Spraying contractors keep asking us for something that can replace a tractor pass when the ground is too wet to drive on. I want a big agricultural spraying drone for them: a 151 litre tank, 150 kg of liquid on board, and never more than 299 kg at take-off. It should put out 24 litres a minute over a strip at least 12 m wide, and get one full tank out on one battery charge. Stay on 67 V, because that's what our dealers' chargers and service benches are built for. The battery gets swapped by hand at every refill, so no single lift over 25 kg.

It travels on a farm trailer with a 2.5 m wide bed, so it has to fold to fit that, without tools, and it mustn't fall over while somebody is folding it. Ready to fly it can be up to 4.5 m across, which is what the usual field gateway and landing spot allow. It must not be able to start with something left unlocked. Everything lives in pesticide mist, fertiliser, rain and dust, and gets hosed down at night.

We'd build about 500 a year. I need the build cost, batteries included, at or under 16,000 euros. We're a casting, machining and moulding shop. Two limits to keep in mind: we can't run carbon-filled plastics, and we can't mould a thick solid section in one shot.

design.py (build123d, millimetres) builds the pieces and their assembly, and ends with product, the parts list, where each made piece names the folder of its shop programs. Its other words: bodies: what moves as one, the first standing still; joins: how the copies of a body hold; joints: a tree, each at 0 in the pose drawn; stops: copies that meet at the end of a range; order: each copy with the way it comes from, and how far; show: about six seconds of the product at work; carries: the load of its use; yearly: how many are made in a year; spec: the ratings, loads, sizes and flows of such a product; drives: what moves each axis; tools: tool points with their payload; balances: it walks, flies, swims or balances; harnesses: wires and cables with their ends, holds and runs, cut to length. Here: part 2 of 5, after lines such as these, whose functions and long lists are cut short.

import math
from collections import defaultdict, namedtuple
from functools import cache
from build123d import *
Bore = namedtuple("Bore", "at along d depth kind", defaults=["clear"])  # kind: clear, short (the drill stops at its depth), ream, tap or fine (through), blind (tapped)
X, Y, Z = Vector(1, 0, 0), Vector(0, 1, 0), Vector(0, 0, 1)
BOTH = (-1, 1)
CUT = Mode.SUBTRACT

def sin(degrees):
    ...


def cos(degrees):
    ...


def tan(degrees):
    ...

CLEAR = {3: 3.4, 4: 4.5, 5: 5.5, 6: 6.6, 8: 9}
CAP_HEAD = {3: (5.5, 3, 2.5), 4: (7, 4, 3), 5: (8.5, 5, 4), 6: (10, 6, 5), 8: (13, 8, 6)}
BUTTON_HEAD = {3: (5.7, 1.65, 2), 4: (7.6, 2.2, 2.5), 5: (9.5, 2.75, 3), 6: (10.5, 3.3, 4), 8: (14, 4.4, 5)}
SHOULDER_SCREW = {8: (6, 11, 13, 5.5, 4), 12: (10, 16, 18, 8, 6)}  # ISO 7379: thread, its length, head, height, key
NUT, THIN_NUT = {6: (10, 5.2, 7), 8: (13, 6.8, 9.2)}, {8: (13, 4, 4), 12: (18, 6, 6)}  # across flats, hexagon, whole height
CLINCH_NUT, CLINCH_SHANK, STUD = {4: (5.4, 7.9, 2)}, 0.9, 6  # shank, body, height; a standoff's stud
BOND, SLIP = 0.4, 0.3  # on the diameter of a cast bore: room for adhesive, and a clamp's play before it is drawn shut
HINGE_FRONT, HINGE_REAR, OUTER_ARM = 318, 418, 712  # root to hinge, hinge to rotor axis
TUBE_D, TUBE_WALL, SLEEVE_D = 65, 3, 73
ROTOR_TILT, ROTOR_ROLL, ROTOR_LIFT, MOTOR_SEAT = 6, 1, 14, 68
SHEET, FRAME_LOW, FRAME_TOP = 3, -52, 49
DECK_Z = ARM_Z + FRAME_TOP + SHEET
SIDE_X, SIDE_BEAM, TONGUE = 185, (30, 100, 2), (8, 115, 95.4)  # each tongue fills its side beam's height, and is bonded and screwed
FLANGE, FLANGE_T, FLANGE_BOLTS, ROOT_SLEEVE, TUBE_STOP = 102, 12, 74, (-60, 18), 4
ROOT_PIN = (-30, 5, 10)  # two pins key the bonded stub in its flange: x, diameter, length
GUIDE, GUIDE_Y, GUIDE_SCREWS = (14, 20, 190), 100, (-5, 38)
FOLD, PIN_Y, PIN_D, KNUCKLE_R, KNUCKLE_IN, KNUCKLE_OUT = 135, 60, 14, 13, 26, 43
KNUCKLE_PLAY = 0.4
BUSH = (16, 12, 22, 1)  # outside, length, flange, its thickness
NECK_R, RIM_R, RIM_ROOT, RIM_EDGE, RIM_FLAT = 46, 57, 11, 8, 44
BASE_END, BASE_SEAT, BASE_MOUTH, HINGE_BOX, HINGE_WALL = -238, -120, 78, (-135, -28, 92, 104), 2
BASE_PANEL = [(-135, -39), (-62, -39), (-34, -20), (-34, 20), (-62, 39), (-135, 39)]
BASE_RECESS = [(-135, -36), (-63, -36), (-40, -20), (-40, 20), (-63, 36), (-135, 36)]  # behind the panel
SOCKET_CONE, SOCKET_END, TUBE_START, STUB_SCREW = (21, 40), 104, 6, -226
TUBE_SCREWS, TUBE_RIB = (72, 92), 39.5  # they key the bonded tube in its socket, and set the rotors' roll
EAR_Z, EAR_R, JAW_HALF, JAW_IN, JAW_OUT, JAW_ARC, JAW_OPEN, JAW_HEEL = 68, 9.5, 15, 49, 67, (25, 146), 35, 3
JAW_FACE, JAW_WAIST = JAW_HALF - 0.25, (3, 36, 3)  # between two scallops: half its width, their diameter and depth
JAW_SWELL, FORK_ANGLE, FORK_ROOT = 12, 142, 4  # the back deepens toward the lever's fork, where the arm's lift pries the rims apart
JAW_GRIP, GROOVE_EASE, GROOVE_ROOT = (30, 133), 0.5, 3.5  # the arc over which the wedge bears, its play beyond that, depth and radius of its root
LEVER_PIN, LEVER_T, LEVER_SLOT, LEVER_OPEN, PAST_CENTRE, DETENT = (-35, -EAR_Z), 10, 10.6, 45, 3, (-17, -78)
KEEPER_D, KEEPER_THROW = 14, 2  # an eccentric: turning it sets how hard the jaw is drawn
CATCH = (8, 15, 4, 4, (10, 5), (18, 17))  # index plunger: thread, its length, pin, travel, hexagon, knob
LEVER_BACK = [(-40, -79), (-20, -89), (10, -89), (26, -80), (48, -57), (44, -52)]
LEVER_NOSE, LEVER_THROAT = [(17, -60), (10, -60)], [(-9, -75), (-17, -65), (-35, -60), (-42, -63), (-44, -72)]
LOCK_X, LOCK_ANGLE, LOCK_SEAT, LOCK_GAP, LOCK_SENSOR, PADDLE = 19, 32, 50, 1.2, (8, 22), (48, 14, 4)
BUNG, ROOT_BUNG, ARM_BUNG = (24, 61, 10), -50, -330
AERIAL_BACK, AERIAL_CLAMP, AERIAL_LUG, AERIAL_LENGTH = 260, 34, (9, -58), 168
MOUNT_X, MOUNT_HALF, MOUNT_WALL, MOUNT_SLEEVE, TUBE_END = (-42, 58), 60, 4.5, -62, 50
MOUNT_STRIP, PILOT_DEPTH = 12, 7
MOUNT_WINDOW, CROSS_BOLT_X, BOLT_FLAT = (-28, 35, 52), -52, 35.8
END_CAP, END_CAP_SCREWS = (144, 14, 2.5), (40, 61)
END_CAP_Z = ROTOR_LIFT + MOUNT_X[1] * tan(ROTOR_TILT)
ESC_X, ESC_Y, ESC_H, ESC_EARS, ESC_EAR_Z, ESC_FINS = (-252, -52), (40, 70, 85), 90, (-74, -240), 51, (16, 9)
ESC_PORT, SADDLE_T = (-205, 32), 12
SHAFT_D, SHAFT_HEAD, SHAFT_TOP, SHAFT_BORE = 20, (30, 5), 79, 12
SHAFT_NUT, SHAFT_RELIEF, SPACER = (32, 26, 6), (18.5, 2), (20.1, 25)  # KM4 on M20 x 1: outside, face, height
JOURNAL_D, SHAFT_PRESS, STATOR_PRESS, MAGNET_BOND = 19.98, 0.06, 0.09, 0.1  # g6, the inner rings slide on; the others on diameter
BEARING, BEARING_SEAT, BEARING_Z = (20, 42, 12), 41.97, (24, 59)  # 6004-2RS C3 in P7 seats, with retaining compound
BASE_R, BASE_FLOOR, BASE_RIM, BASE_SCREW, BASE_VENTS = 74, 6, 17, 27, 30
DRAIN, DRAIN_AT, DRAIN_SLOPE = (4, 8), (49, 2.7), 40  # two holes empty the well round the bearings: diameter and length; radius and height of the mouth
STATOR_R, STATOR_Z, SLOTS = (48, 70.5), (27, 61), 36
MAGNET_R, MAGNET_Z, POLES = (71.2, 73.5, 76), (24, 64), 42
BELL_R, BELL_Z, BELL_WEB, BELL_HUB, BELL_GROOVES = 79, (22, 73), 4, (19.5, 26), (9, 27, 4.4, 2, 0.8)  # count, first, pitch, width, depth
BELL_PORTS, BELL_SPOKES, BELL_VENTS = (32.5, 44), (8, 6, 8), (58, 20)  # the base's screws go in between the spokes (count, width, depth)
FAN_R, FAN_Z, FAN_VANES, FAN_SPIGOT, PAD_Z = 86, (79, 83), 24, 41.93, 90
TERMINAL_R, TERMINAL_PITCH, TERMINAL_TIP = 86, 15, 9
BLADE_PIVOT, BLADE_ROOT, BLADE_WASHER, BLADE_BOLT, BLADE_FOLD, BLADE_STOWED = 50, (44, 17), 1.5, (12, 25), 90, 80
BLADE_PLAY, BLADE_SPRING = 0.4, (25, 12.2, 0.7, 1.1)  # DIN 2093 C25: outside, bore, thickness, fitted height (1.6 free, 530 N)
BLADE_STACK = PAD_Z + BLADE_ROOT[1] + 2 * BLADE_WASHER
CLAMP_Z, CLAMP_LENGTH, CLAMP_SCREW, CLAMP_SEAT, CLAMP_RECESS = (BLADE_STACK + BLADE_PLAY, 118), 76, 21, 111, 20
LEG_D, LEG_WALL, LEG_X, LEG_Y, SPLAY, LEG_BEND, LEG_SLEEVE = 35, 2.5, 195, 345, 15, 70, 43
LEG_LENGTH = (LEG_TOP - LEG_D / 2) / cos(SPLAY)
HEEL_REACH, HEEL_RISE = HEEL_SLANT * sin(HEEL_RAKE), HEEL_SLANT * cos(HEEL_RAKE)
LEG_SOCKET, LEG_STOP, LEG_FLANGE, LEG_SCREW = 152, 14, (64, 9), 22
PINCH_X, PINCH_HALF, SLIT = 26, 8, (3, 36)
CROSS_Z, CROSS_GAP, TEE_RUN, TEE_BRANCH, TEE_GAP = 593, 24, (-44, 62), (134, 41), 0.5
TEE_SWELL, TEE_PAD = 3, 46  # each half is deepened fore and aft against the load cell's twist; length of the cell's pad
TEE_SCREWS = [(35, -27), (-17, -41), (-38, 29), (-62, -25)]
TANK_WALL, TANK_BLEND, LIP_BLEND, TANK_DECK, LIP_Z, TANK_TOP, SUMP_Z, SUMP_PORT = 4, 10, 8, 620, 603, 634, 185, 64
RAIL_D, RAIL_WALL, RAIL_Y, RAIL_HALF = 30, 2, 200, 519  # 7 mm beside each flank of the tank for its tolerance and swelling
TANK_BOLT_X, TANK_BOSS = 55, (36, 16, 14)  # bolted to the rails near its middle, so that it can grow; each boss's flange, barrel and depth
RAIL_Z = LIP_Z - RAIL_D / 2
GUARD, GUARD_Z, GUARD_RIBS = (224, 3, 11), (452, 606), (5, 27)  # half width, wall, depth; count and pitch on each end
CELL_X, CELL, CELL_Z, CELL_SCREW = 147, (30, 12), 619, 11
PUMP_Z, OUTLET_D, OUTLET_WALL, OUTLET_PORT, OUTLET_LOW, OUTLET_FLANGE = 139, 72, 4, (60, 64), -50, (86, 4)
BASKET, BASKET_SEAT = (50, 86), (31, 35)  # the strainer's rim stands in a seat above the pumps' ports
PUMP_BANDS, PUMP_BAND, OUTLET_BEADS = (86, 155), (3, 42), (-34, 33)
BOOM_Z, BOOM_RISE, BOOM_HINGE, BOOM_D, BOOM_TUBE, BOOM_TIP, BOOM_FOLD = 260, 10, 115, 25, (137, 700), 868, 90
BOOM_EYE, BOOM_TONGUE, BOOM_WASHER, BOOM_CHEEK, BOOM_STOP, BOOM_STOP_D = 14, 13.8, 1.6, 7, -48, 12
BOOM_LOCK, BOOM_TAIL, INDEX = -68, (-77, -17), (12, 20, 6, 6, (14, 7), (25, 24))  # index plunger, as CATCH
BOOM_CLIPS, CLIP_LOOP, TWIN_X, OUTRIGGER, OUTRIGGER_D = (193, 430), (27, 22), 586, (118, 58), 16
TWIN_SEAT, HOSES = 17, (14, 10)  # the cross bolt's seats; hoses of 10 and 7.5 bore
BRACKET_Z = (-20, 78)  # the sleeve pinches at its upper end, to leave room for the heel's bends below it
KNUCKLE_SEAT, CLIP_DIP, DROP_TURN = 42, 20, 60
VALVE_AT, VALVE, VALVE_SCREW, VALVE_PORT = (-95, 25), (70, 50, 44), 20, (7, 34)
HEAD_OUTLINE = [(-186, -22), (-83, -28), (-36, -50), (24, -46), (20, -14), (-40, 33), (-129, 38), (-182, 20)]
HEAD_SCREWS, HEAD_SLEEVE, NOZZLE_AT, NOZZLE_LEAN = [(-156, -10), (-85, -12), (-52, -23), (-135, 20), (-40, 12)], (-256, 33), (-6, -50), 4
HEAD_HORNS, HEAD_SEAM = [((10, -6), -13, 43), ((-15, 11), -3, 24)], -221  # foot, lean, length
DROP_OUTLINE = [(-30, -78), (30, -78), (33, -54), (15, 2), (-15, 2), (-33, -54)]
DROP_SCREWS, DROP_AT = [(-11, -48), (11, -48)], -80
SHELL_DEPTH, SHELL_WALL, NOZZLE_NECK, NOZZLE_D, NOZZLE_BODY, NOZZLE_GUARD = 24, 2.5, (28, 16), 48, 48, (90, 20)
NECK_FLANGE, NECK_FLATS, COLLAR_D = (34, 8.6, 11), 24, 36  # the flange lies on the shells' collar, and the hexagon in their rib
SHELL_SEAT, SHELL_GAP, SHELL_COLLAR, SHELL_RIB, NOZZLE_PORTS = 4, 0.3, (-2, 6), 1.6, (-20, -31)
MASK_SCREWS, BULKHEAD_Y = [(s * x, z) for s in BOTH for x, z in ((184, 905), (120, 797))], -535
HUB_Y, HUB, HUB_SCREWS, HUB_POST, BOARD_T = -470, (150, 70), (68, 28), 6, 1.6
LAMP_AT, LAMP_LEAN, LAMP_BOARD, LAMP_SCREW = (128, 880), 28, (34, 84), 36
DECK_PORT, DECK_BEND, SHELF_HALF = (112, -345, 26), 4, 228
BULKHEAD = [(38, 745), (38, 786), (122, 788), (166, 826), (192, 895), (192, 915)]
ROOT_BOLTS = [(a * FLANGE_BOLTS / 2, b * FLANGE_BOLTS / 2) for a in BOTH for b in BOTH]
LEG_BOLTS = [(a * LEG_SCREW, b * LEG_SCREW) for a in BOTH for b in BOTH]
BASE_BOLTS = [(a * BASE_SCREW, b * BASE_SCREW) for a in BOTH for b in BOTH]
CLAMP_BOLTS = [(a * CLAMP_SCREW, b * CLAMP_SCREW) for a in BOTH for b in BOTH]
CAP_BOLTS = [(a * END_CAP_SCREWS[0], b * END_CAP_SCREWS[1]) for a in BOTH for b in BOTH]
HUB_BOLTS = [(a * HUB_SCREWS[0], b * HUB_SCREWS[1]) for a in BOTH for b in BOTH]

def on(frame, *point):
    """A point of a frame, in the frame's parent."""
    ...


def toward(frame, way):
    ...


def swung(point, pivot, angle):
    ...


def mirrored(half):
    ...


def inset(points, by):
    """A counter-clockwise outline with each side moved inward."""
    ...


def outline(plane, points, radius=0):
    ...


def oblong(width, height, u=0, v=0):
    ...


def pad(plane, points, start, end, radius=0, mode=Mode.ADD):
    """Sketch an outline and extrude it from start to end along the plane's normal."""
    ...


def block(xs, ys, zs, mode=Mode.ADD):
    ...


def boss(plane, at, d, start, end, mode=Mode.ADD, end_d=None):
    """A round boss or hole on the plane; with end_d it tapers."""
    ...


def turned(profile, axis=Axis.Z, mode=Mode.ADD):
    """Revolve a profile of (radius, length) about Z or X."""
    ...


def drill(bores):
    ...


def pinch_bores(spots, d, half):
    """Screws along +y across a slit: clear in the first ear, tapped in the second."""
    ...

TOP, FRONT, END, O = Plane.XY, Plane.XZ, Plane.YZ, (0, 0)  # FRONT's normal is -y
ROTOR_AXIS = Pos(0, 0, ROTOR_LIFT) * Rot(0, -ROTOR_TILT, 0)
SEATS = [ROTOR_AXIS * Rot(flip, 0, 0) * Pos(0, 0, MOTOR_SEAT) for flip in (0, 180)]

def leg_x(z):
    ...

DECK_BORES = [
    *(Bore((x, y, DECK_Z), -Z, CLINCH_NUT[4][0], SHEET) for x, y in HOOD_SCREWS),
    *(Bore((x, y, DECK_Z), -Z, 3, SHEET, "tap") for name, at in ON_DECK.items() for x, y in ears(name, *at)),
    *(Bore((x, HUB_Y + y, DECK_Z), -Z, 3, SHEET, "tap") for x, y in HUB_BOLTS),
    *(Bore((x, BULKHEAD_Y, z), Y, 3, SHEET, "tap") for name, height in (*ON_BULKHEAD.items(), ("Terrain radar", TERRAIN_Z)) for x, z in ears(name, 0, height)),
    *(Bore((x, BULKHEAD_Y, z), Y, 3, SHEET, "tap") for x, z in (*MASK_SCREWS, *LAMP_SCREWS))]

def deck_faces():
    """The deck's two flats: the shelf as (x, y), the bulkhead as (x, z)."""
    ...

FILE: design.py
def make_deck():
    """Lid that closes the front crossbeam to a box, shelf for the electronics and, bent down, bulkhead for sensors and lamps"""
    shelf, bulkhead = deck_faces()
    bend_y, bend_z = BULKHEAD_Y + SHEET + DECK_BEND, DECK_Z - SHEET - DECK_BEND
    with BuildPart() as deck:
        extrude(TOP.offset(DECK_Z) * shelf, SHEET, dir=-Z)
        revolve(outline(FRONT.offset(-bend_y), oblong(2 * BULKHEAD[-1][0], SHEET, 0, DECK_Z - SHEET / 2)), Axis((0, bend_y, bend_z), X), 90)
        extrude(FRONT.offset(-BULKHEAD_Y) * bulkhead, SHEET, dir=Y)
        drill(DECK_BORES)
    return deck.part


GUIDE_BORES = [Bore((-GUIDE[0] / 2, 0, z), X, d, depth) for z in GUIDE_SCREWS for d, depth in ((4.5, GUIDE[0]), (9, GUIDE[0] - 6))]


def make_pack_guide():
    with BuildPart() as guide:
        pad(TOP, oblong(*GUIDE[:2]), SIDE_BEAM[1] / 2 - 2 - GUIDE[2], SIDE_BEAM[1] / 2 - 2)
        drill(GUIDE_BORES)
    return guide.part


ROOT_FLANGE_BORES = [*(Bore((FLANGE_T, y, z), -X, CLEAR[8], FLANGE_T) for y, z in ROOT_BOLTS),
                     *(Bore((ROOT_PIN[0], s * SLEEVE_D / 2, 0), -s * Y, ROOT_PIN[1] - 0.03, 5, "ream") for s in BOTH)]


def make_root_flange(stock=0):
    start, end = ROOT_SLEEVE
    seat, outside = (TUBE_D + BOND) / 2, SLEEVE_D / 2
    with BuildPart() as flange:
        pad(END, oblong(FLANGE, FLANGE), 0, FLANGE_T, 12)
        boss(END, O, SLEEVE_D - 2, 0, FLANGE_T, CUT)
        turned([(TUBE_D / 2 - TUBE_WALL + 1, start), (outside - 1.3, start), (outside - 0.3, start + 1), (outside - 0.3, 0), (outside + 6, FLANGE_T), (outside + 1, FLANGE_T + 4),
                (outside + 1, end), (seat + 0.8, end), (seat, end - 0.8), (seat, start + TUBE_STOP), (TUBE_D / 2 - TUBE_WALL, start + TUBE_STOP)], Axis.X)
        if not stock:
            drill(ROOT_FLANGE_BORES)
    return flange.part


# ---------------------------------------------------------------- Arm hinge

def make_stub(hinge):
    """Carbon tube from the root flange to the hinge, as supplied cut and drilled; x from the hinge."""
    with BuildPart() as tube:
        boss(END, O, TUBE_D, ROOT_SLEEVE[0] + TUBE_STOP - hinge, BASE_SEAT)
        boss(END, O, TUBE_D - 2 * TUBE_WALL, -2 * hinge, 0, CUT)
        for x in (STUB_SCREW, ROOT_PIN[0] - hinge):
            boss(FRONT, (x, 0), 5.1, -TUBE_D, TUBE_D, CUT)
        boss(TOP, (-AERIAL_BACK, 0), 8, -TUBE_D, 0, CUT)
    return tube.part


# Where the lock sensor lies, z outward: left and right arms have the socket opposite ways up
LOCK_SEATS = [Pos(LOCK_X, 0, 0) * Rot(turn, 0, 0) for turn in (180 + LOCK_ANGLE, -LOCK_ANGLE)]


def make_arm_tube():
    """Drilled for either hand."""
    with BuildPart() as tube:
        boss(END, O, TUBE_D, TUBE_START, OUTER_ARM + TUBE_END)
        boss(END, O, TUBE_D - 2 * TUBE_WALL, 0, 2 * OUTER_ARM, CUT)
        for plane, x, d in ((FRONT, *ESC_PORT), (TOP, CROSS_BOLT_X, 6.2)):
            boss(plane, (OUTER_ARM + x, 0), d, -TUBE_D, TUBE_D, CUT)
        holes = [*((x, 90, 5.1) for x in TUBE_SCREWS), (LOCK_X, LOCK_ANGLE, LOCK_SENSOR[0])]
        drill([Bore((x, 0, 0), (0, s * sin(turn + ROTOR_ROLL), -cos(turn + ROTOR_ROLL)), d, TUBE_D) for x, turn, d in holes for s in BOTH])
    return tube.part


HINGE_BASE_BORES = [
    Bore((0, PIN_Y, KNUCKLE_OUT), -Z, PIN_D, 2 * KNUCKLE_OUT, "ream"),
    *(Bore((-JAW_HALF, 0, s * EAR_Z), -X, 6, JAW_HALF, "tap") for s in BOTH),
    *(Bore((STUB_SCREW, s * (SLEEVE_D / 2 + 2), 0), -s * Y, 5, 6.5, "tap") for s in BOTH)]
SCREW_RIB = ((-SLEEVE_D / 2 - 2, SLEEVE_D / 2 + 2), (-6, 6))


def hinge_base_rooms(stock=0):
    """The hollows that open toward the root, and toward the joint."""
    start, end, width, height = HINGE_BOX
    seat, way = (TUBE_D + BOND) / 2, TUBE_D / 2 - 1.5
    with BuildPart() as rear:
        pad(END, oblong(width - 2 * HINGE_WALL, height - 2 * HINGE_WALL), start, end - 12, 5)
        pad(FRONT, BASE_RECESS, -width / 2, width / 2)
        boss(END, O, SLEEVE_D, start, end, CUT)
        block((start, end), (-2.5, 2.5), (-height, height), CUT)
        block((start, end), *SCREW_RIB, CUT)
        turned([(0, BASE_END), (seat + 0.8, BASE_END), (seat, BASE_END + 0.8), (seat, BASE_SEAT), (0, BASE_SEAT)], Axis.X)
    with BuildPart() as front:
        turned([(0, BASE_SEAT), (way, BASE_SEAT), (seat, end - 8), (BASE_MOUTH / 2, end), (BASE_MOUTH / 2, -2), (BASE_MOUTH / 2 + 2 + stock, stock), (0, stock)], Axis.X)
    return rear.part, front.part


def make_hinge_base(stock=0):
    start, end, width, height = HINGE_BOX
    pin = (0, PIN_Y)
    stop = [swung((x, PIN_Y + KNUCKLE_R), pin, FOLD) for x in (8, 19)]
    with BuildPart() as base:
        turned([(0, BASE_END), (SLEEVE_D / 2, BASE_END), (SLEEVE_D / 2, end), (NECK_R, end), (NECK_R, -RIM_ROOT), (RIM_R, -RIM_EDGE), (RIM_R, stock), (0, stock)], Axis.X)
        block((end, 5), (RIM_FLAT, RIM_R), (-RIM_R, RIM_R), CUT)
        pad(END, oblong(width, height), start, end, 7)
        pad(FRONT, BASE_PANEL, -width / 2 - 2.5, width / 2 + 2.5, 2)
        pad(FRONT, [(start - 65, -35), (start, -height / 2 + 3), (start, height / 2 - 3), (start - 65, 35)], -2.5, 2.5)
        block((BASE_END, end), *SCREW_RIB)
        for side in BOTH:
            pad(TOP, [(-70, 0), (0, 0), pin, (-5, PIN_Y + 12), (-70, 45)], side * (KNUCKLE_IN + BUSH[3] + KNUCKLE_PLAY), side * KNUCKLE_OUT)
            boss(TOP, pin, 2 * KNUCKLE_R, side * (KNUCKLE_IN + BUSH[3] + KNUCKLE_PLAY), side * KNUCKLE_OUT)
            pad(END, mirrored([(22, side * 30), (EAR_R, side * (EAR_Z + EAR_R))]), -2 * JAW_HALF, -JAW_HALF, 6)
        pad(TOP, [(-34, 30), (stop[0][0], 30), *stop, (-28, 60)], -KNUCKLE_OUT + 1, KNUCKLE_OUT - 1)  # the folded arm's stop
        add(list(hinge_base_rooms(stock)), mode=CUT)
        if not stock:
            drill(HINGE_BASE_BORES)
    return base.part


HINGE_SOCKET_BORES = [Bore((0, PIN_Y, KNUCKLE_IN), -Z, BUSH[0], 2 * KNUCKLE_IN, "ream"), *(Bore((x, TUBE_RIB, 0), -Y, 5, TUBE_RIB - TUBE_D / 2, "tap") for x in TUBE_SCREWS),
                      *(Bore(on(seat, 0, 0, LOCK_SEAT), toward(seat, -Z), LOCK_SENSOR[0], LOCK_SEAT - TUBE_D / 2 + 0.5, "fine") for seat in LOCK_SEATS)]


def make_hinge_socket(stock=0):
    seat, way = (TUBE_D + BOND) / 2, TUBE_D / 2 - TUBE_WALL
    with BuildPart() as socket:
        turned([(0, -stock), (RIM_R, -stock), (RIM_R, RIM_EDGE), (NECK_R, RIM_ROOT), (NECK_R, SOCKET_CONE[0]), (SLEEVE_D / 2, SOCKET_CONE[1]),
                (SLEEVE_D / 2 - 1, SOCKET_END), (0, SOCKET_END)], Axis.X)
        block((-5, SOCKET_END), (RIM_FLAT, RIM_R), (-RIM_R, RIM_R), CUT)
        pad(TOP, [(0, 20), (62, 20), (62, 26), (21, PIN_Y + KNUCKLE_R), (0, PIN_Y + KNUCKLE_R)], -KNUCKLE_IN, KNUCKLE_IN)
        boss(TOP, (0, PIN_Y), 2 * KNUCKLE_R, -KNUCKLE_IN, KNUCKLE_IN)
        pad(FRONT, oblong(70, 2 * KNUCKLE_IN - 18, 50), -PIN_Y - KNUCKLE_R, -TUBE_RIB, 4, CUT)
        block((SOCKET_CONE[1], SOCKET_END), (0, TUBE_RIB), SCREW_RIB[1])
        lock = [swung((s * LOCK_SENSOR[0], r), O, -LOCK_ANGLE) for s, r in ((1, way), (1, LOCK_SEAT), (-1, LOCK_SEAT))]
        for side in BOTH:
            pad(END, [(y, side * z) for y, z in (*lock, (0, lock[-1][1]), (0, way))], RIM_EDGE, LOCK_X + LOCK_SENSOR[0])
        turned([(0, -stock), (way + 2 + stock, -stock), (way, 2), (way, TUBE_START), (seat, TUBE_START), (seat, SOCKET_END - 0.8), (seat + 0.8, SOCKET_END), (0, SOCKET_END)], Axis.X, CUT)
        if not stock:
            drill(HINGE_SOCKET_BORES)
    return socket.part


JAW_BORES = [Bore((JAW_FACE, 0, EAR_Z), -X, 8.05, 2 * JAW_HALF, "ream"), Bore((JAW_FACE, *LEVER_PIN), -X, 5.97, 2 * JAW_HALF, "ream"),
             Bore((JAW_FACE, *DETENT), -X, CATCH[0], 2 * JAW_HALF, "fine")]


def jaw_point(radius, angle, drop=0):
    """On the jaw's side of the arm, at an angle from the top."""
    return -radius * sin(angle), radius * cos(angle) - drop


def jaw_sector(start, end):
    return [O, *(jaw_point(100, angle) for angle in (start, 60, 100, end))]


def jaw_groove(ease=0):
    """The two rims as the jaw's wedge faces grip them, with a rounded root; with ease, its run-outs at the jaw's ends."""
    root, edge = RIM_ROOT + ease, RIM_EDGE + ease - GROOVE_ROOT * (RIM_ROOT - RIM_EDGE) / (RIM_R - NECK_R)
    with BuildPart() as groove:
        with BuildSketch(FRONT) as section:
            Polygon(*mirrored([(root, 0), (root, NECK_R), (edge, RIM_R + GROOVE_ROOT)]), align=None)
            fillet(section.vertices().group_by(Axis.Y)[-1], GROOVE_ROOT)
        revolve(axis=Axis.X, revolution_arc=180)
        if ease:
            extrude(section.sketch, EAR_R, dir=Y)
            pad(END, jaw_sector(*JAW_GRIP), -JAW_HALF, JAW_HALF, mode=CUT)
    return groove.part


def make_jaw(stock=0):
    half, pivot, (waist, scallop, deep) = JAW_FACE, (0, EAR_Z), JAW_WAIST
    heel = swung((RIM_R * sin(13), RIM_R * cos(13)), pivot, JAW_OPEN)
    upper_lip, lower_lip = (jaw_point(JAW_IN, angle) for angle in JAW_ARC)
    with BuildPart() as jaw:
        with BuildSketch(END):
            with Locations((0, -JAW_SWELL / 2)):
                SlotCenterToCenter(JAW_SWELL, 2 * JAW_OUT, 90)
        extrude(amount=half, both=True)
        chamfer(jaw.faces().filter_by(Axis.X).edges(), 3)
        boss(END, O, 2 * JAW_IN, -half, half, CUT)
        pad(END, jaw_sector(*JAW_ARC), -half, half, mode=Mode.INTERSECT)
        pad(END, [(-40, 44), upper_lip, (0, EAR_Z - 8), (0, EAR_Z + 9), (-12, EAR_Z + 6), (-32, 62)], -half, half)
        pad(END, [(0, EAR_Z - 8), heel, (heel[0] + 1, heel[1] + 4), (3, EAR_Z + 8)], -JAW_HEEL, JAW_HEEL)
        boss(END, pivot, 2 * EAR_R, -half, half)
        for side in BOTH:
            boss(FRONT, (side * (waist + scallop / 2), 0), scallop, JAW_OUT - deep, JAW_OUT, CUT)
            pad(END, [(-56, -34), (LEVER_PIN[0] - 7, LEVER_PIN[1] - 6), (DETENT[0] - 1, DETENT[1] - 8), (DETENT[0] + 7, DETENT[1] + 3), (-29, -52)], side * LEVER_SLOT / 2, side * half, 2)
            pad(END, [lower_lip, jaw_point(JAW_OUT, JAW_ARC[1]), DETENT], side * LEVER_SLOT / 2, side * half)
            boss(END, DETENT, 2 * CATCH[0], side * LEVER_SLOT / 2, side * half)
        pad(Plane(Rot(FORK_ANGLE, 0, 0)), oblong(LEVER_SLOT, 20, 0, -10), 0, 100, FORK_ROOT, CUT)
        add([jaw_groove(), jaw_groove(GROOVE_EASE)], mode=CUT)
        if not stock:
            drill(JAW_BORES)
    return jaw.part


LEVER_BORES = [Bore((LEVER_T / 2, *LEVER_PIN), -X, 6.05, LEVER_T, "ream"), Bore((LEVER_T / 2, *DETENT), -X, CATCH[2] + 0.5, LEVER_T)]


def make_lever(stock=0):
    """Its hook rides over the keeper and draws the jaw tight; just past centre its paddle meets the rims, and the plunger's pin drops in."""
    r, lean = KEEPER_D / 2, PAST_CENTRE + math.degrees(math.atan2(KEEPER_THROW, -LEVER_PIN[0]))
    span, width, thick = PADDLE
    tail = swung(jaw_point(JAW_OUT, 128, JAW_SWELL), LEVER_PIN, LEVER_OPEN)
    hook = [(r / cos(lean) - dz * tan(lean), dz + KEEPER_THROW - EAR_Z) for dz in (3.5, -r - KEEPER_THROW)]
    paddle = [swung(corner, O, LOCK_ANGLE) for corner in oblong(width, thick, 0, -RIM_R - thick / 2)]
    with BuildPart() as lever:
        pad(END, [tail, (tail[0] - 2, tail[1] - 5), *LEVER_BACK, *paddle[2:], *LEVER_NOSE, *hook, *LEVER_THROAT], -LEVER_T / 2, LEVER_T / 2)
        fillet([e for e in lever.edges().filter_by(Axis.X) if (round(e.center().Y), round(e.center().Z)) in LEVER_BACK + LEVER_NOSE + LEVER_THROAT], 2)
        fillet(lever.edges().filter_by(Axis.X).sort_by_distance((0, *hook[1]))[0], 3)
        pad(END, paddle, -span / 2, span / 2)
        if not stock:
            drill(LEVER_BORES)
    return lever.part


def ring(bore, d, low, high, edge=0):
    with BuildPart() as part:
        boss(TOP, O, d, low, high)
        if edge:
            chamfer(part.edges().filter_by(GeomType.CIRCLE), edge)
        if bore:
            boss(TOP, O, bore, low, high, CUT)
    return part.part


def make_cable_bung():
    """Holds the harness off the wall of an arm tube"""
    return ring(*BUNG[:2], 0, BUNG[2])


KEEPER_BORES = [Bore((0, -KEEPER_THROW, 2 * JAW_HALF), -Z, 6.1, 2 * JAW_HALF), Bore((0, KEEPER_D / 2, 2 * JAW_HALF - 5), -Y, 3, KEEPER_D)]


def make_keeper():
    """Turned with a pin spanner, then clamped against the hinge's ear by its screw."""
    with BuildPart() as keeper:
        boss(TOP, O, KEEPER_D, 0, 2 * JAW_HALF)
        drill(KEEPER_BORES)
    return keeper.part


PIN_R, PIN_GROOVE = PIN_D / 2 - 0.015, 2 * KNUCKLE_OUT + KNUCKLE_PLAY  # groove for DIN 471 14 x 1
PIN_PROFILE = [(PIN_R - 0.8, PIN_GROOVE + 4), (PIN_R, PIN_GROOVE + 3.2), (PIN_R, 0), (10, 0), (10, -3)]


def make_hinge_pin():
    with BuildPart() as pin:
        turned([(0, PIN_PROFILE[0][1]), *PIN_PROFILE, (0, PIN_PROFILE[-1][1])])
        add(ring(13.4, 20, PIN_GROOVE, PIN_GROOVE + 1.1), mode=CUT)
    return pin.part


AERIAL_SCREWS = [(s * 11, -48) for s in BOTH]
AERIAL_CLAMP_BORES = [Bore((0, 0, AERIAL_LUG[1]), Z, 10, 27), *pinch_bores(AERIAL_SCREWS, 4, AERIAL_LUG[0])]


def make_aerial_clamp(stock=0):
    half, low = AERIAL_LUG
    with BuildPart() as clamp:
        boss(END, O, SLEEVE_D, -AERIAL_CLAMP / 2, AERIAL_CLAMP / 2)
        pad(END, mirrored([(half, low), (half, -30)]), -AERIAL_CLAMP / 2, AERIAL_CLAMP / 2, 2)
        boss(END, O, TUBE_D + SLIP, -AERIAL_CLAMP, AERIAL_CLAMP, CUT)
        block((-AERIAL_CLAMP, AERIAL_CLAMP), (-SLIT[0] / 2, SLIT[0] / 2), (low, 0), CUT)
        if not stock:
            drill(AERIAL_CLAMP_BORES)
    return clamp.part


# ---------------------------------------------------------------- Motor mount

MOUNT_BORES = [
    *(Bore(on(seat, x, y, 0), toward(seat, -Z), 6, MOUNT_STRIP, "tap") for seat in SEATS for x, y in BASE_BOLTS),
    *(Bore((MOUNT_X[1], y, END_CAP_Z + z), -X, 4, 10, "blind") for y, z in CAP_BOLTS),
    Bore((CROSS_BOLT_X, 0, BOLT_FLAT), -Z, 6.2, 2 * BOLT_FLAT)]


def between_seats(depth):
    """Trim to the slab that lies a depth under both motor seats."""
    for seat in SEATS:
        split(bisect_by=Plane(seat).offset(-depth), keep=Keep.BOTTOM)


def mount_room():
    inner = MOUNT_HALF - MOUNT_WALL
    with BuildPart() as room:
        section = [(19, MOTOR_SEAT - 6), (19, MOTOR_SEAT - MOUNT_STRIP), (45, MOTOR_SEAT - MOUNT_STRIP), (45, MOTOR_SEAT - 5), (inner, MOTOR_SEAT - 5)]
        pad(Plane(ROTOR_AXIS * END.location), mirrored([*((y, -z) for y, z in section), *section[::-1]]), -100, 100, 2)
        block(MOUNT_X, (-100, 100), (-100, 100), Mode.INTERSECT)
        boss(END, O, SLEEVE_D, *MOUNT_X, CUT)
        block(MOUNT_X, (-2.5, 2.5), (-100, 100), CUT)
        block((MOUNT_WINDOW[0] + MOUNT_WINDOW[2], MOUNT_X[1]), (-100, 100), (-2, 2), CUT)
    return room.part


def make_mount(stock=0):
    centre, small, large = MOUNT_WINDOW
    seat = (TUBE_D + BOND) / 2
    with BuildPart() as mount:
        pad(TOP, oblong(MOUNT_X[1] - MOUNT_X[0], 2 * MOUNT_HALF, sum(MOUNT_X) / 2), -100, 100, 2)
        between_seats(-stock)
        add(mount_room(), mode=CUT)
        for side in BOTH:
            mouths = [outline(FRONT.offset(side * y), oblong(2 * r + 80, 2 * r + 1, centre - 40, ROTOR_LIFT), r)
                      for y, r in ((MOUNT_HALF - MOUNT_WALL, small), (MOUNT_HALF - 3, small), (MOUNT_HALF, large))]
            loft(mouths, ruled=True, mode=CUT)
        boss(END, O, SLEEVE_D, MOUNT_SLEEVE, MOUNT_X[0])
        for side in BOTH:
            block((MOUNT_SLEEVE, MOUNT_X[0]), (-10, 10), (side * BOLT_FLAT, side * SLEEVE_D), CUT)
        pad(FRONT, oblong(100, 50, centre + small - 50), -SLEEVE_D / 2 - 1, SLEEVE_D / 2 + 1, 20, CUT)
        turned([(0, MOUNT_SLEEVE), (seat + 0.8, MOUNT_SLEEVE), (seat, MOUNT_SLEEVE + 0.8), (seat, TUBE_END), (seat - TUBE_WALL, TUBE_END),
                (seat - TUBE_WALL, MOUNT_X[1]), (0, MOUNT_X[1])], Axis.X, CUT)
        if not stock:
            for face in SEATS:
                boss(Plane(face), O, SHAFT_HEAD[0] + 0.2, -PILOT_DEPTH, 0, CUT)
            drill(MOUNT_BORES)
    return mount.part


def end_cap_room():
    size, depth, wall = END_CAP
    with BuildPart() as room:
        extrude(outline(TOP, oblong(size - 2 * wall, size - 2 * wall), 9 - wall), depth - wall, taper=2)
        fillet(room.edges().group_by(Axis.Z)[-1], 2.5)
        for at in CAP_BOLTS:
            boss(TOP, at, 12, 0, depth, CUT, end_d=13)
    return room.part


def make_end_cap():
    size, depth, wall = END_CAP
    with BuildPart() as cap:
        extrude(outline(TOP, oblong(size, size), 9), depth, taper=2)
        fillet(cap.edges().group_by(Axis.Z)[-1], 5)
        add(end_cap_room(), mode=CUT)
        for at in CAP_BOLTS:
            boss(TOP, at, CLEAR[4], 0, wall, CUT)
            boss(TOP, at, 8, wall, depth, CUT, end_d=8.4)
    return cap.part


SADDLE_BORES = [Bore((0, s * ESC_Y[0], e * ESC_EAR_Z), -s * Y, 5, 11, "blind") for s in BOTH for e in BOTH]


def make_esc_saddle(stock=0):
    with BuildPart() as saddle:
        boss(END, O, SLEEVE_D, -SADDLE_T / 2, SADDLE_T / 2)
        for side in BOTH:
            for end in BOTH:
                pad(END, [(side * y, end * z) for y, z in ((10, 33), (24, 26), (ESC_Y[0], ESC_EAR_Z - 8), (ESC_Y[0], ESC_EAR_Z + 6), (20, ESC_EAR_Z + 6))], -SADDLE_T / 2, SADDLE_T / 2)
        boss(END, O, TUBE_D + BOND, -SADDLE_T, SADDLE_T, CUT)
        if not stock:
            drill(SADDLE_BORES)
    return saddle.part


# ---------------------------------------------------------------- Motor and propeller clamp

MOTOR_BASE_BORES = [*(Bore((x, y, 0), Z, CLEAR[6], BASE_FLOOR) for x, y in BASE_BOLTS),
                    *(Bore((s * DRAIN_AT[0], 0, DRAIN_AT[1]), (-s * cos(DRAIN_SLOPE), 0, sin(DRAIN_SLOPE)), *DRAIN) for s in BOTH)]
STATOR_SEAT, CARRIER_TOP = STATOR_R[0] + STATOR_PRESS / 2, STATOR_Z[1] - 3


def make_motor_base(stock=0):
    seat, wall = STATOR_SEAT + stock, STATOR_R[0] - 3
    lead = [(seat, CARRIER_TOP + stock)] if stock else [(seat, CARRIER_TOP - 0.8), (seat - 0.8, CARRIER_TOP)]
    with BuildPart() as base:
        turned([(0, -stock), (46, -stock), (46, 1), (50, BASE_FLOOR), (BASE_R - 5, BASE_FLOOR), (BASE_R, 12), (BASE_R, BASE_RIM), (BASE_R - 4, BASE_RIM), (BASE_R - 8, 10), (51, 10),
                (51, STATOR_Z[0] + stock), (seat, STATOR_Z[0] + stock), *lead, (wall, CARRIER_TOP + stock), (wall, BASE_FLOOR + 1), (wall - 1, BASE_FLOOR), (20, BASE_FLOOR),
                (17, BEARING_Z[0] - 3), (13, BEARING_Z[0] - 3), (13, BEARING_Z[0] + stock), (0, BEARING_Z[0] + stock)])
        with BuildSketch():
            with PolarLocations(BASE_R - 7.5, BASE_VENTS):
                SlotOverall(10, 6)
        extrude(amount=BASE_RIM, mode=CUT)
        block((-TERMINAL_PITCH - 7, TERMINAL_PITCH + 7), (-BASE_R, -58), (13, BASE_RIM), CUT)
        boss(TOP, O, SHAFT_D - 4 * bool(stock), -5, 30, CUT)
        if not stock:
            drill(MOTOR_BASE_BORES)
    return base.part


BEARING_TOP = BEARING_Z[1] + BEARING[2]
SHAFT_GROOVE, SPACER_Z = BEARING_TOP - 1.5, (BEARING_Z[0] + BEARING[2], BEARING_Z[1])
SHAFT_PROFILE = [(SHAFT_D / 2 - 0.6, SHAFT_TOP), (SHAFT_D / 2, SHAFT_TOP - 0.6), (SHAFT_D / 2, BEARING_TOP), (JOURNAL_D / 2, BEARING_TOP - 1), (JOURNAL_D / 2, BEARING_Z[0]),
                 ((SHAFT_D + SHAFT_PRESS) / 2, BEARING_Z[0] - 1), ((SHAFT_D + SHAFT_PRESS) / 2, 0), (SHAFT_HEAD[0] / 2, 0), (SHAFT_HEAD[0] / 2, -SHAFT_HEAD[1])]


def make_motor_shaft():
    """It stands still; its head is the motor's pilot in the mount."""
    with BuildPart() as shaft:
        turned([(SHAFT_BORE / 2, SHAFT_TOP), *SHAFT_PROFILE, (SHAFT_BORE / 2, -SHAFT_HEAD[1])])
        add(ring(SHAFT_RELIEF[0], 30, SHAFT_GROOVE, SHAFT_GROOVE + SHAFT_RELIEF[1]), mode=CUT)
    return shaft.part


def make_bearing_spacer():
    """The shaft's nut clamps both inner rings through it; of aluminium, so that it grows as the bell does"""
    return ring(*SPACER, *SPACER_Z)


BELL_BORES = [Bore((x, y, BELL_Z[1]), -Z, 6, 14, "tap") for x, y in CLAMP_BOLTS]

def make_bell(stock=0):
    low, top = BELL_Z
    (way, hub), seat, web = BELL_HUB, BEARING_SEAT / 2 - stock, top - BELL_WEB
    shoulders = BEARING_Z[0] + BEARING[2] - stock, BEARING_Z[1] + stock
    (count, first, pitch, width, depth), (spokes, spoke, deep) = BELL_GROOVES, BELL_SPOKES
    with BuildPart() as bell:
        turned([(MAGNET_R[2] - stock, low - stock), (BELL_R + stock, low - stock), (BELL_R + stock, top + stock), (seat, top + stock), (seat, shoulders[1]), (way, shoulders[1]),
                (way, shoulders[0]), (seat, shoulders[0]), (seat, BEARING_Z[0]), (hub, BEARING_Z[0]), (hub, web - 1), (hub + 1, web), (MAGNET_R[1], web),
                (MAGNET_R[1], MAGNET_Z[1] - stock), (MAGNET_R[2] - stock, MAGNET_Z[1] - stock)])
        with BuildSketch(TOP.offset(web - 1)):
            Circle(BELL_PORTS[1])
            Circle(BELL_PORTS[0], mode=CUT)
            with PolarLocations(BELL_VENTS[0], spokes, 180 / spokes):
                Circle(BELL_VENTS[1] / 2)
        extrude(amount=10, mode=CUT)
        with BuildSketch(TOP.offset(top - deep)):
            with PolarLocations((hub + BELL_PORTS[1] + 3) / 2, spokes):
                Rectangle(BELL_PORTS[1] + 5 - hub, spoke)
        extrude(amount=deep + stock)
        for at in CLAMP_BOLTS:
            boss(TOP, at, 12, top - 14, top + stock)
        if not stock:
            add([ring(2 * (BELL_R - depth), 2 * BELL_R + 2, first + k * pitch, first + k * pitch + width) for k in range(count)], mode=CUT)
            drill(BELL_BORES)
    return bell.part


SPIGOT_END = BEARING_TOP + 0.05
FAN_BORES = [*(Bore((s * BLADE_PIVOT, 0, PAD_Z), -Z, 10, PAD_Z - BELL_Z[1], "tap") for s in BOTH), *(Bore((x, y, PAD_Z), -Z, CLEAR[6], PAD_Z - BELL_Z[1]) for x, y in CLAMP_BOLTS)]


def make_fan_cover(stock=0):
    """Keeps the upper bearing in its seat, throws the cooling air out, and is the lower jaw of the blade clamp."""
    low, high = FAN_Z
    seat, pads, end, spigot, way = BELL_Z[1] - stock, PAD_Z + stock, SPIGOT_END - stock, FAN_SPIGOT / 2 + stock, SHAFT_NUT[0] / 2 + 2
    with BuildPart() as cover:
        turned([(way, high), (way, end), (spigot, end), (spigot, seat), (28, seat), (28, low + 2), (FAN_R - 6, low + 2),
                (FAN_R - 3, low), (FAN_R, low), (FAN_R, high - 1.5), (FAN_R - 4, high)])
        with BuildSketch(TOP.offset(seat)):
            with PolarLocations(FAN_R - 10, FAN_VANES, 180 / FAN_VANES):
                SlotOverall(14, 4)
        extrude(amount=low + 2 - seat)
        for at in CLAMP_BOLTS:
            boss(TOP, at, 14, seat, pads)
        for side in BOTH:
            boss(TOP, (side * BLADE_PIVOT, 0), 22, seat, high)
            boss(TOP, (side * BLADE_PIVOT, 0), BLADE_ROOT[0] - 2, high, pads)
        pad(TOP, oblong(2 * BLADE_PIVOT - 30, BEARING[1] + 2), high, high + 3, 6)
        if not stock:
            drill(FAN_BORES)
    return cover.part


CLAMP_BLOCK = 2 * BLADE_PIVOT - BLADE_ROOT[0] - 0.6
CLAMP_BORES = [*(Bore((s * BLADE_PIVOT, 0, CLAMP_Z[0]), Z, BLADE_BOLT[0] + 0.05, PAD_Z + BLADE_BOLT[1] - CLAMP_Z[0], "ream") for s in BOTH), *(Bore((x, y, PAD_Z), Z, CLEAR[6], CLAMP_SEAT - PAD_Z) for x, y in CLAMP_BOLTS)]


def make_blade_clamp(stock=0):
    low, top = CLAMP_Z
    with BuildPart() as clamp:
        pad(TOP, mirrored([(26, -CLAMP_LENGTH / 2 - 1), (BLADE_PIVOT + 21, -14), (BLADE_PIVOT + 21, 14), (26, CLAMP_LENGTH / 2 + 1)]), low - stock, top, 16)
        chamfer(clamp.edges().group_by(Axis.Z)[-1], 3)
        pad(TOP, oblong(CLAMP_BLOCK, 2 * CLAMP_LENGTH), PAD_Z, low, mode=CUT)
        pad(TOP, oblong(CLAMP_BLOCK, CLAMP_LENGTH), PAD_Z - stock, low, 4)
        pad(TOP, oblong(CLAMP_BLOCK - 6, CLAMP_LENGTH - 5), PAD_Z - stock, top - 4, 1.5, CUT)
        for at in CLAMP_BOLTS:
            boss(TOP, at, 13, PAD_Z - stock, top - 4)
            boss(TOP, at, 16, low, top - 4)
            boss(TOP, at, 11, CLAMP_SEAT, top, CUT)
        if not stock:
            for side in BOTH:
                boss(TOP, (side * BLADE_PIVOT, 0), CLAMP_RECESS, PAD_Z + BLADE_BOLT[1], top, CUT)
                boss(TOP, (side * BLADE_PIVOT, 0), BLADE_SPRING[0] + 0.4, low, BLADE_STACK + BLADE_SPRING[3], CUT)
            drill(CLAMP_BORES)
    return clamp.part


# ---------------------------------------------------------------- Landing gear and tank carrier

def make_hoop():
    """Drawn in its own plane, hanging from the origin, with a heel at each end."""
    corners = mirrored([(-LEG_Y, -LEG_STOP), (-LEG_Y, HEEL_RISE - LEG_LENGTH), (-LEG_Y - HEEL_REACH, -LEG_LENGTH)])
    with BuildPart() as hoop:
        with BuildLine():
            FilletPolyline(*((0, y, z) for y, z in corners), radius=LEG_BEND)
        with BuildSketch(Plane((0, -LEG_Y, -LEG_STOP))):
            Circle(LEG_D / 2)
            Circle(LEG_D / 2 - LEG_WALL, mode=CUT)
        sweep()
    return hoop.part


def pinch_spots(mouth, inward=1):
    return [(s * PINCH_X, mouth + inward * 14) for s in BOTH]


def pinch_sleeve(mouth, seat):
    """Bore a sleeve for the leg, slit its mouth and give it two ears."""
    inward = 1 if seat > mouth else -1
    for at in pinch_spots(mouth, inward):
        boss(FRONT, at, 15, -PINCH_HALF, PINCH_HALF)
    r = (LEG_D + SLIP) / 2
    turned([(0, mouth), (r + 0.8, mouth), (r, mouth + inward * 0.8), (r, seat), (0, seat)], mode=CUT)
    block((-PINCH_X - 8, PINCH_X + 8), (-SLIT[0] / 2, SLIT[0] / 2), (mouth, mouth + inward * SLIT[1]), CUT)


LEG_FACE = Rot(0, SPLAY, 0)
LEG_SOCKET_BORES = [*(Bore(on(LEG_FACE, x, y, 0), toward(LEG_FACE, -Z), 6, LEG_FLANGE[1], "tap") for x, y in LEG_BOLTS), *pinch_bores(pinch_spots(-LEG_SOCKET), 5, PINCH_HALF)]


def make_leg_socket(stock=0):
    with BuildPart() as socket:
        boss(TOP, O, LEG_SLEEVE, -LEG_SOCKET, 10)
        split(bisect_by=Plane(LEG_FACE), keep=Keep.BOTTOM)
        pad(Plane(LEG_FACE), oblong(LEG_FLANGE[0], LEG_FLANGE[0]), -LEG_FLANGE[1], 0, 9)
        pinch_sleeve(-LEG_SOCKET, -LEG_STOP)
        if not stock:
            drill(LEG_SOCKET_BORES)
    return socket.part


def tee_bores(side):
    return [Bore((x, side * TEE_GAP, z), side * Y, *((5, PINCH_HALF - TEE_GAP, "tap") if side > 0 else (CLEAR[5], PINCH_HALF - TEE_GAP))) for x, z in TEE_SCREWS] + [
        Bore((CELL_X - leg_x(CROSS_Z), side * CELL_SCREW, CELL_Z - CROSS_Z), -Z, 6, 16, "tap")]


def make_tee_shell(side, stock=0):
    """Half the clamp between a leg and a cross tube, with the load cell's pad; the half on +y is tapped."""
    leg = Plane(Rot(0, -SPLAY, 0))
    with BuildPart() as shell:
        with BuildSketch(leg.offset(TEE_RUN[0])):
            SlotCenterToCenter(2 * TEE_SWELL, LEG_SLEEVE, 90)
        extrude(amount=TEE_RUN[1] - TEE_RUN[0])
        with BuildSketch(END):
            SlotCenterToCenter(2 * TEE_SWELL, TEE_BRANCH[1])
        extrude(amount=-TEE_BRANCH[0])
        pad(FRONT, [(-20, 0), (-30, 52), (-72, 18), (-70, -22), (-22, -39), (-17, -47), (-8, -47)], -PINCH_HALF, PINCH_HALF)
        for at in TEE_SCREWS:
            pad(FRONT, oblong(14, 14, *at), -PINCH_HALF, PINCH_HALF, 4.5)
        pad(TOP, oblong(CELL[0], TEE_PAD, CELL_X - leg_x(CROSS_Z)), 0, CELL_Z - CROSS_Z, 3)
        boss(leg, O, LEG_D, -100, 100, CUT)
        boss(END, O, LEG_D, -TEE_BRANCH[0], -CROSS_GAP, CUT)
        split(bisect_by=Plane((0, side * TEE_GAP, 0), z_dir=side * Y), keep=Keep.TOP)
        if not stock:
            drill(tee_bores(side))
    return shell.part


CROSS_HALF = leg_x(CROSS_Z) - CROSS_GAP - 0.5


def make_cross_tube():
    return ring(LEG_D - 2 * LEG_WALL, LEG_D, -CROSS_HALF, CROSS_HALF)


RAIL_BORES = [Bore((RAIL_D / 2, 0, s * TANK_BOLT_X), -X, CLEAR[8], RAIL_D) for s in BOTH]


def make_rail():
    with BuildPart() as rail:
        add(ring(RAIL_D - 2 * RAIL_WALL, RAIL_D, -RAIL_HALF, RAIL_HALF))
        drill(RAIL_BORES)
    return rail.part


RAIL_SADDLE_BORES = [Bore((0, s * CELL_SCREW, CELL_Z - RAIL_Z), -Z, 6, 10, "blind") for s in BOTH]


def make_rail_saddle(stock=0):
    with BuildPart() as saddle:
        boss(END, O, RAIL_D + 8, -10, 10)
        block((-10, 10), (-CELL_SCREW - 7, CELL_SCREW + 7), (0, CELL_Z - RAIL_Z))
        boss(END, O, RAIL_D + BOND, -10, 10, CUT)
        if not stock:
            drill(RAIL_SADDLE_BORES)
    return saddle.part


def guard_room():
    half, wall, depth = GUARD
    low, high = (z - RAIL_Z for z in GUARD_Z)
    with BuildPart() as room:
        extrude(outline(TOP.offset(wall), oblong(2 * half - 2 * wall, high - low - 2 * wall, 0, (low + high) / 2), 12 - wall), depth - wall, taper=-1)
    return room.part


def make_guard():
    """Joins the rails' ends and shields the tank's flank."""
    half, wall, depth = GUARD
    low, high = (z - RAIL_Z for z in GUARD_Z)
    with BuildPart() as guard:
        extrude(outline(TOP, oblong(2 * half, high - low, 0, (low + high) / 2), 12), depth, taper=-1)
        for at in GridLocations(2 * half, GUARD_RIBS[1], 2, GUARD_RIBS[0]):
            boss(TOP, (at.position.X, at.position.Y + (low + high) / 2), 2.4, 0, depth, end_d=3)
        add(guard_room(), mode=CUT)
        for x in (-135, 0, 135):  # windows
            extrude(outline(TOP.offset(wall), oblong(110, 80, x, low + 62), 12), depth - wall, taper=1)
            extrude(outline(TOP, oblong(110 - 2 * wall, 80 - 2 * wall, x, low + 62), 12 - wall), depth, taper=-1, mode=CUT)
        drill([Bore((s * RAIL_Y, 0, 0), Z, CLEAR[8], wall) for s in BOTH])
    return guard.part


OUTLET_TOP = SUMP_Z - PUMP_Z


def outlet_cores():
    """The passages: from the sump down to the strainer's seat, from the drain up through it, and from each pump."""
    r, seat, (low, high) = OUTLET_D / 2 - OUTLET_WALL, BASKET[0] / 2 + 0.1, BASKET_SEAT
    with BuildPart() as sump:
        boss(TOP, O, 2 * r - 0.4, high, OUTLET_TOP, end_d=2 * r)
    with BuildPart() as drain:
        turned([(0, OUTLET_LOW), (r, OUTLET_LOW), (r - 0.8, low), (seat + 1.5, low), (seat, low + 1.5), (seat, high), (0, high)])
    cores, d = [sump.part, drain.part], OUTLET_PORT[0] - 2 * OUTLET_WALL
    for side in BOTH:
        with BuildPart() as core:
            boss(END, O, d - 1.2, 0, side * OUTLET_PORT[1], end_d=d)
        cores.append(core.part)
    return cores


def make_outlet_tee():
    with BuildPart() as tee:
        boss(TOP, O, OUTLET_D, OUTLET_LOW, OUTLET_TOP)
        turned([(0, OUTLET_TOP - OUTLET_FLANGE[1] - 4), (OUTLET_FLANGE[0] / 2, OUTLET_TOP - OUTLET_FLANGE[1] + 1), (OUTLET_FLANGE[0] / 2, OUTLET_TOP), (0, OUTLET_TOP)])
        boss(END, O, OUTLET_PORT[0], -OUTLET_PORT[1], OUTLET_PORT[1])
        for z in OUTLET_BEADS:
            turned([(0, z - 1.5), (OUTLET_D / 2, z - 1.5), (OUTLET_D / 2 + 1, z), (OUTLET_D / 2, z + 1.5), (0, z + 1.5)])
        add(outlet_cores(), mode=CUT)
    return tee.part


# ---------------------------------------------------------------- Booms

BOOM_ON_LEG = Rot(0, SPLAY - BOOM_RISE, 0)
FORK_IN, INDEX_SEAT = BOOM_TONGUE / 2 + BOOM_WASHER, BOOM_TONGUE / 2 + 0.8 + INDEX[1]
BOOM_PIVOT = BOOM_ON_LEG * Pos(BOOM_HINGE, 0, 0)
BRACKET_PINCH = pinch_spots(BRACKET_Z[1], -1)
BRACKET_BORES = [*(Bore(on(BOOM_PIVOT, x, 0, FORK_IN + BOOM_CHEEK), toward(BOOM_PIVOT, -Z), 8.2, 2 * (FORK_IN + BOOM_CHEEK)) for x in (0, BOOM_STOP)),
                 Bore(on(BOOM_PIVOT, BOOM_LOCK, 0, INDEX_SEAT), toward(BOOM_PIVOT, -Z), INDEX[0], INDEX_SEAT - FORK_IN, "tap"),
                 *pinch_bores(BRACKET_PINCH, 5, PINCH_HALF), *(Bore((VALVE_AT[0] + s * VALVE_SCREW, -2.5, VALVE_AT[1]), Y, CLEAR[5], 5) for s in BOTH)]


def make_boom_bracket(stock=0):
    """Z along the leg."""
    top, fork = FORK_IN + BOOM_CHEEK, Plane(BOOM_PIVOT)
    with BuildPart() as bracket:
        pad(fork, oblong(BOOM_HINGE, 2 * BOOM_EYE, -BOOM_HINGE / 2), -top, top)
        boss(fork, O, 2 * BOOM_EYE, -top, top)
        boss(fork, (BOOM_LOCK, 0), 2 * INDEX[0], top, INDEX_SEAT)
        pad(fork, oblong(6 - 2 * BOOM_TAIL[0], 4 * BOOM_EYE), -FORK_IN, FORK_IN, mode=CUT)
        boss(TOP, O, LEG_SLEEVE, *BRACKET_Z)
        pad(FRONT, oblong(VALVE_SCREW + 10 - VALVE_AT[0], 26, (VALVE_AT[0] - VALVE_SCREW - 10) / 2, VALVE_AT[1]), -2.5, 2.5, 5)
        pinch_sleeve(BRACKET_Z[1], BRACKET_Z[0])
        if not stock:
            drill(BRACKET_BORES)
    return bracket.part


KNUCKLE_BORES = [Bore((x, 0, BOOM_TONGUE / 2), -Z, d, BOOM_TONGUE) for x, d in ((0, 8.2), (BOOM_LOCK, INDEX[2] + 0.5))]


def make_boom_knuckle(stock=0):
    """Spread, the notch in its tail lies on the stop and the plunger drops in; folded, the socket's face meets the fork."""
    seat, start, face, r = (BOOM_D + BOND) / 2, BOOM_TUBE[0] - BOOM_HINGE, BOOM_EYE + 0.3, BOOM_STOP_D / 2
    with BuildPart() as knuckle:
        pad(TOP, [BOOM_TAIL, (BOOM_STOP / 2, BOOM_TAIL[1]), (start, -BOOM_EYE), (start, BOOM_EYE), (0, BOOM_EYE), (BOOM_TAIL[0], 9)], -BOOM_TONGUE / 2, BOOM_TONGUE / 2, 3)
        pad(TOP, [(BOOM_STOP - r - 1, -r), (BOOM_STOP + r + 1, -r), (BOOM_STOP + r + 5, 20), (BOOM_STOP - r - 1, 20)], -BOOM_TONGUE, BOOM_TONGUE, 4, CUT)
        turned([(0, face), (seat + 3.5, face), (seat + 3, start + KNUCKLE_SEAT), (seat + 0.6, start + KNUCKLE_SEAT), (seat, start + KNUCKLE_SEAT - 0.6), (seat, start), (0, start)], Axis.X)
        if not stock:
            drill(KNUCKLE_BORES)
    return knuckle.part


def eyes(rings, length, web):
    """Rings (centre, bore, wall) joined by a web, drafted from their middle plane."""
    with BuildPart() as part:
        for side in BOTH:
            with BuildSketch():
                for at, bore, wall in rings:
                    with Locations(at):
                        Circle(bore / 2 + wall)
                SlotCenterPoint(tuple(v / 2 for v in rings[1][0]), rings[1][0], web)
            extrude(amount=length / 2, dir=side * Z, taper=1)
        for at, bore, _ in rings:
            for side in BOTH:
                boss(TOP, at, bore, 0, side * length / 2, CUT, end_d=bore + length * tan(1))
    return part.part


def make_hose_clip():
    return eyes([(O, BOOM_D + 0.2, 3), ((CLIP_LOOP[0], 0), CLIP_LOOP[1], 2.5)], 14, 14)


TWIN_BORES = [Bore((0, TWIN_SEAT, 0), -Y, 6.2, 2 * TWIN_SEAT)]


def make_twin_clamp(stock=0):
    """A cross bolt keys it to the boom."""
    with BuildPart() as clamp:
        add(eyes([(O, BOOM_D + 0.2, 4), ((OUTRIGGER[1], 0), OUTRIGGER_D + 0.2, 4)], 22, 5))
        for side in BOTH:
            extrude(outline(TOP, oblong(12, 3.5, 0, side * (TWIN_SEAT - 1.75))), 7, both=True, taper=1)
        if not stock:
            drill(TWIN_BORES)
    return clamp.part


def make_boom_tube():
    with BuildPart() as tube:
        add(ring(BOOM_D - 4, BOOM_D, *BOOM_TUBE))
        boss(FRONT, (0, TWIN_X), TWIN_BORES[0].d, -BOOM_D, BOOM_D, CUT)
    return tube.part


def half_round(plane, d, start, end):
    """A boss that lies in the parting plane, with draft on its end faces."""
    with BuildPart() as half:
        boss(plane, O, d, start, end)
        for at, way in ((start, plane.z_dir), (end, -plane.z_dir)):
            split(bisect_by=Plane(plane.offset(at).origin, z_dir=way - Z * tan(1)), keep=Keep.TOP)
    return half.part


def neck_plane(neck):
    (x, y), lean = neck
    return Plane((x, y, 0), x_dir=-Z, z_dir=(sin(lean), cos(lean), 0))


def shell_skin(points, sleeve, neck, wall):
    """Half a nozzle housing, on +z: a faceted tray, a sleeve along x for its tube and a collar for the nozzle's neck."""
    start, end, d = sleeve
    with BuildPart() as skin:
        loft([outline(TOP.offset(z), inset(points, by + wall), 10.5 - by - wall) for z, by in ((0, 0), (SHELL_DEPTH - 8 - wall / 2, 0.6), (SHELL_DEPTH - wall, 7))], ruled=True)
        if not wall:
            add([half_round(ALONG_SHELL, d, start, end), half_round(neck_plane(neck), COLLAR_D, *SHELL_COLLAR)])
        split(bisect_by=TOP.offset(SHELL_GAP), keep=Keep.TOP)
    return skin.part


def shell_rib(plane, thick, length):
    extrude(outline(Plane(plane.origin, x_dir=plane.z_dir, z_dir=Z), oblong(thick, length)), SHELL_DEPTH, taper=-1, mode=CUT)


def shell_room(points, sleeve, neck, screws, tube, through):
    """What the core forms: the inside, less the screw bosses and a saddle rib under the tube and the neck."""
    nozzle = neck_plane(neck)
    with BuildPart() as room:
        add(shell_skin(points, sleeve, neck, SHELL_WALL))
        shell_rib(nozzle.offset(NOZZLE_NECK[1] - 4), SHELL_RIB, 120)
        shell_rib(ALONG_SHELL.offset(min(tube[1] - 4, 0)), SHELL_RIB, 2.4 * tube[0])
        for at in screws:
            boss(TOP, at, 10 if at in through else 7, 0, SHELL_DEPTH, CUT, end_d=12 if at in through else 8)
        boss(ALONG_SHELL, O, tube[0], sleeve[0] - 1, tube[1] + 1)
        add(half_round(nozzle, NECK_FLANGE[0] + 0.6, SHELL_COLLAR[1] - 1, NECK_FLANGE[2] - 1.4))
        shell_rib(nozzle, 2 * SHELL_COLLAR[1], COLLAR_D)
        boss(nozzle, O, NOZZLE_NECK[0], 2 * SHELL_COLLAR[0], SHELL_COLLAR[1] + 1)
        pad(nozzle, [swung((0, NECK_FLATS / 2 / cos(30)), O, a) for a in range(0, 360, 60)], SHELL_COLLAR[1], NOZZLE_NECK[1])
        for at in set(screws) - set(through):
            boss(TOP, at, 3, 0, SHELL_DEPTH - SHELL_WALL, end_d=2.5)
        split(bisect_by=TOP.offset(SHELL_GAP), keep=Keep.TOP)
    return room.part


ALONG_SHELL = Plane(O, x_dir=-Z, z_dir=X)
HEAD = (HEAD_OUTLINE, (HEAD_SLEEVE[0], BOOM_TUBE[1] - BOOM_TIP - 8, HEAD_SLEEVE[1]), (NOZZLE_AT, NOZZLE_LEAN), HEAD_SCREWS, (BOOM_D, BOOM_TUBE[1] - BOOM_TIP))
DROP = (DROP_OUTLINE, (-20, 20, OUTRIGGER_D + 7), ((0, DROP_AT), 0), DROP_SCREWS, (OUTRIGGER_D, 20))


def shell(form, through, hand=1):
    """Screws pass the bosses in through, and cut their thread in the others."""
    with BuildPart() as half:
        add(shell_skin(*form[:3], 0))
        if form is HEAD:
            add([half_round(ALONG_SHELL, HEAD_SLEEVE[1] + 1, HEAD_SEAM, HEAD_SEAM + 3), *(half_round(neck_plane(horn[:2]), 6, 0, horn[2]) for horn in HEAD_HORNS)])
            split(bisect_by=TOP.offset(SHELL_GAP), keep=Keep.TOP)
            for at in HEAD_SCREWS[:3]:
                boss(TOP, at, 7, SHELL_DEPTH - 1, SHELL_DEPTH, CUT, end_d=7.6)
        add(shell_room(*form, through), mode=CUT)
        for at in through:
            boss(TOP, at, 3.8, 0, SHELL_SEAT, CUT)
            boss(TOP, at, 7, SHELL_SEAT, SHELL_DEPTH + 1, CUT, end_d=7.8)
        if hand < 0:
            mirror(about=TOP, mode=Mode.REPLACE)
    return half.part


def make_head_shell():
    return shell(HEAD, [], -1)


def make_head_cover():
    return shell(HEAD, HEAD_SCREWS)


def make_drop_shell():
    return shell(DROP, DROP_SCREWS[:1])


# ---------------------------------------------------------------- Boards

def make_hub_board():
    with BuildPart() as board:
        pad(TOP, oblong(*HUB), 0, BOARD_T)
        drill([Bore((x, y, 0), Z, 3.2, BOARD_T) for x, y in HUB_BOLTS])
    return board.part


def make_lamp_board():
    with BuildPart() as board:
        pad(TOP, oblong(*LAMP_BOARD), 0, BOARD_T)
        drill([Bore((0, s * LAMP_SCREW, 0), Z, 3.2, BOARD_T) for s in BOTH])
    return board.part


# ---------------------------------------------------------------- Bought parts

def hexagon(flats, low, high, mode=Mode.ADD):
    pad(TOP, [(flats / 2 / cos(30) * cos(a), flats / 2 / cos(30) * sin(a)) for a in range(0, 360, 60)], low, high, mode=mode)


def make_screw(name):
    """ISO 4762 cap, ISO 7380 button, ISO 7379 shoulder and pan-head tapping screws, by their names."""
    kind, _, size = name.split()
    d, length = map(float, size.lstrip("M").split("x"))
    shank = [(0, -length), (d / 2 - 0.4, -length), (d / 2, 0.4 - length), (d / 2, 0)]
    with BuildPart() as screw:
        if kind == "Shoulder":
            thread, reach, head, height, key = SHOULDER_SCREW[d]
            top = length + height
            turned([(0, -reach), (thread / 2, -reach), (thread / 2, 0), (d / 2, 0), (d / 2, length), (head / 2, length), (head / 2, top - 1), (head / 2 - 1, top), (0, top)])
        elif kind == "Cap":
            head, top, key = CAP_HEAD[d]
            turned([*shank, (head / 2, 0), (head / 2, 0.9 * top), (head / 2 - 0.1 * top, top), (0, top)])
        else:
            head, top, key = BUTTON_HEAD[d] if kind == "Button" else (1.89 * d, 0.8 * d, 0.6 * d)
            if kind == "Tapping":
                shank[1:3] = [(0.1 * d, -length), (d / 2, 0.8 * d - length)]
            turned([*shank, (head / 2, 0), (head / 2, 0.2 * top), (0.41 * head, 0.65 * top), (0.26 * head, top), (0, top)])
        hexagon(key, top - 0.35 * d, top, CUT)
    return screw.part


def make_nut(d, sizes=NUT):
    flats, high, top = sizes[d]
    with BuildPart() as nut:
        hexagon(flats, 0, high)
        boss(TOP, O, 0.92 * flats, 0, top)
        boss(TOP, O, d, 0, top, CUT)
    return nut.part


def make_screw_plug():
    """DIN 908; it shuts the sensor's seat that lies on top."""
    with BuildPart() as plug:
        turned([(0, -8), (LOCK_SENSOR[0] / 2, -8), (LOCK_SENSOR[0] / 2, 0), (6, 0), (6, 3), (0, 3)])
        hexagon(4, -2, 3, CUT)
    return plug.part


def make_clinch_nut(d):
    shank, body, height = CLINCH_NUT[d]
    with BuildPart() as nut:
        turned([(d / 2, -CLINCH_SHANK), (shank / 2, -CLINCH_SHANK), (shank / 2, 0), (body / 2, 0), (body / 2, height), (d / 2, height)])
    return nut.part
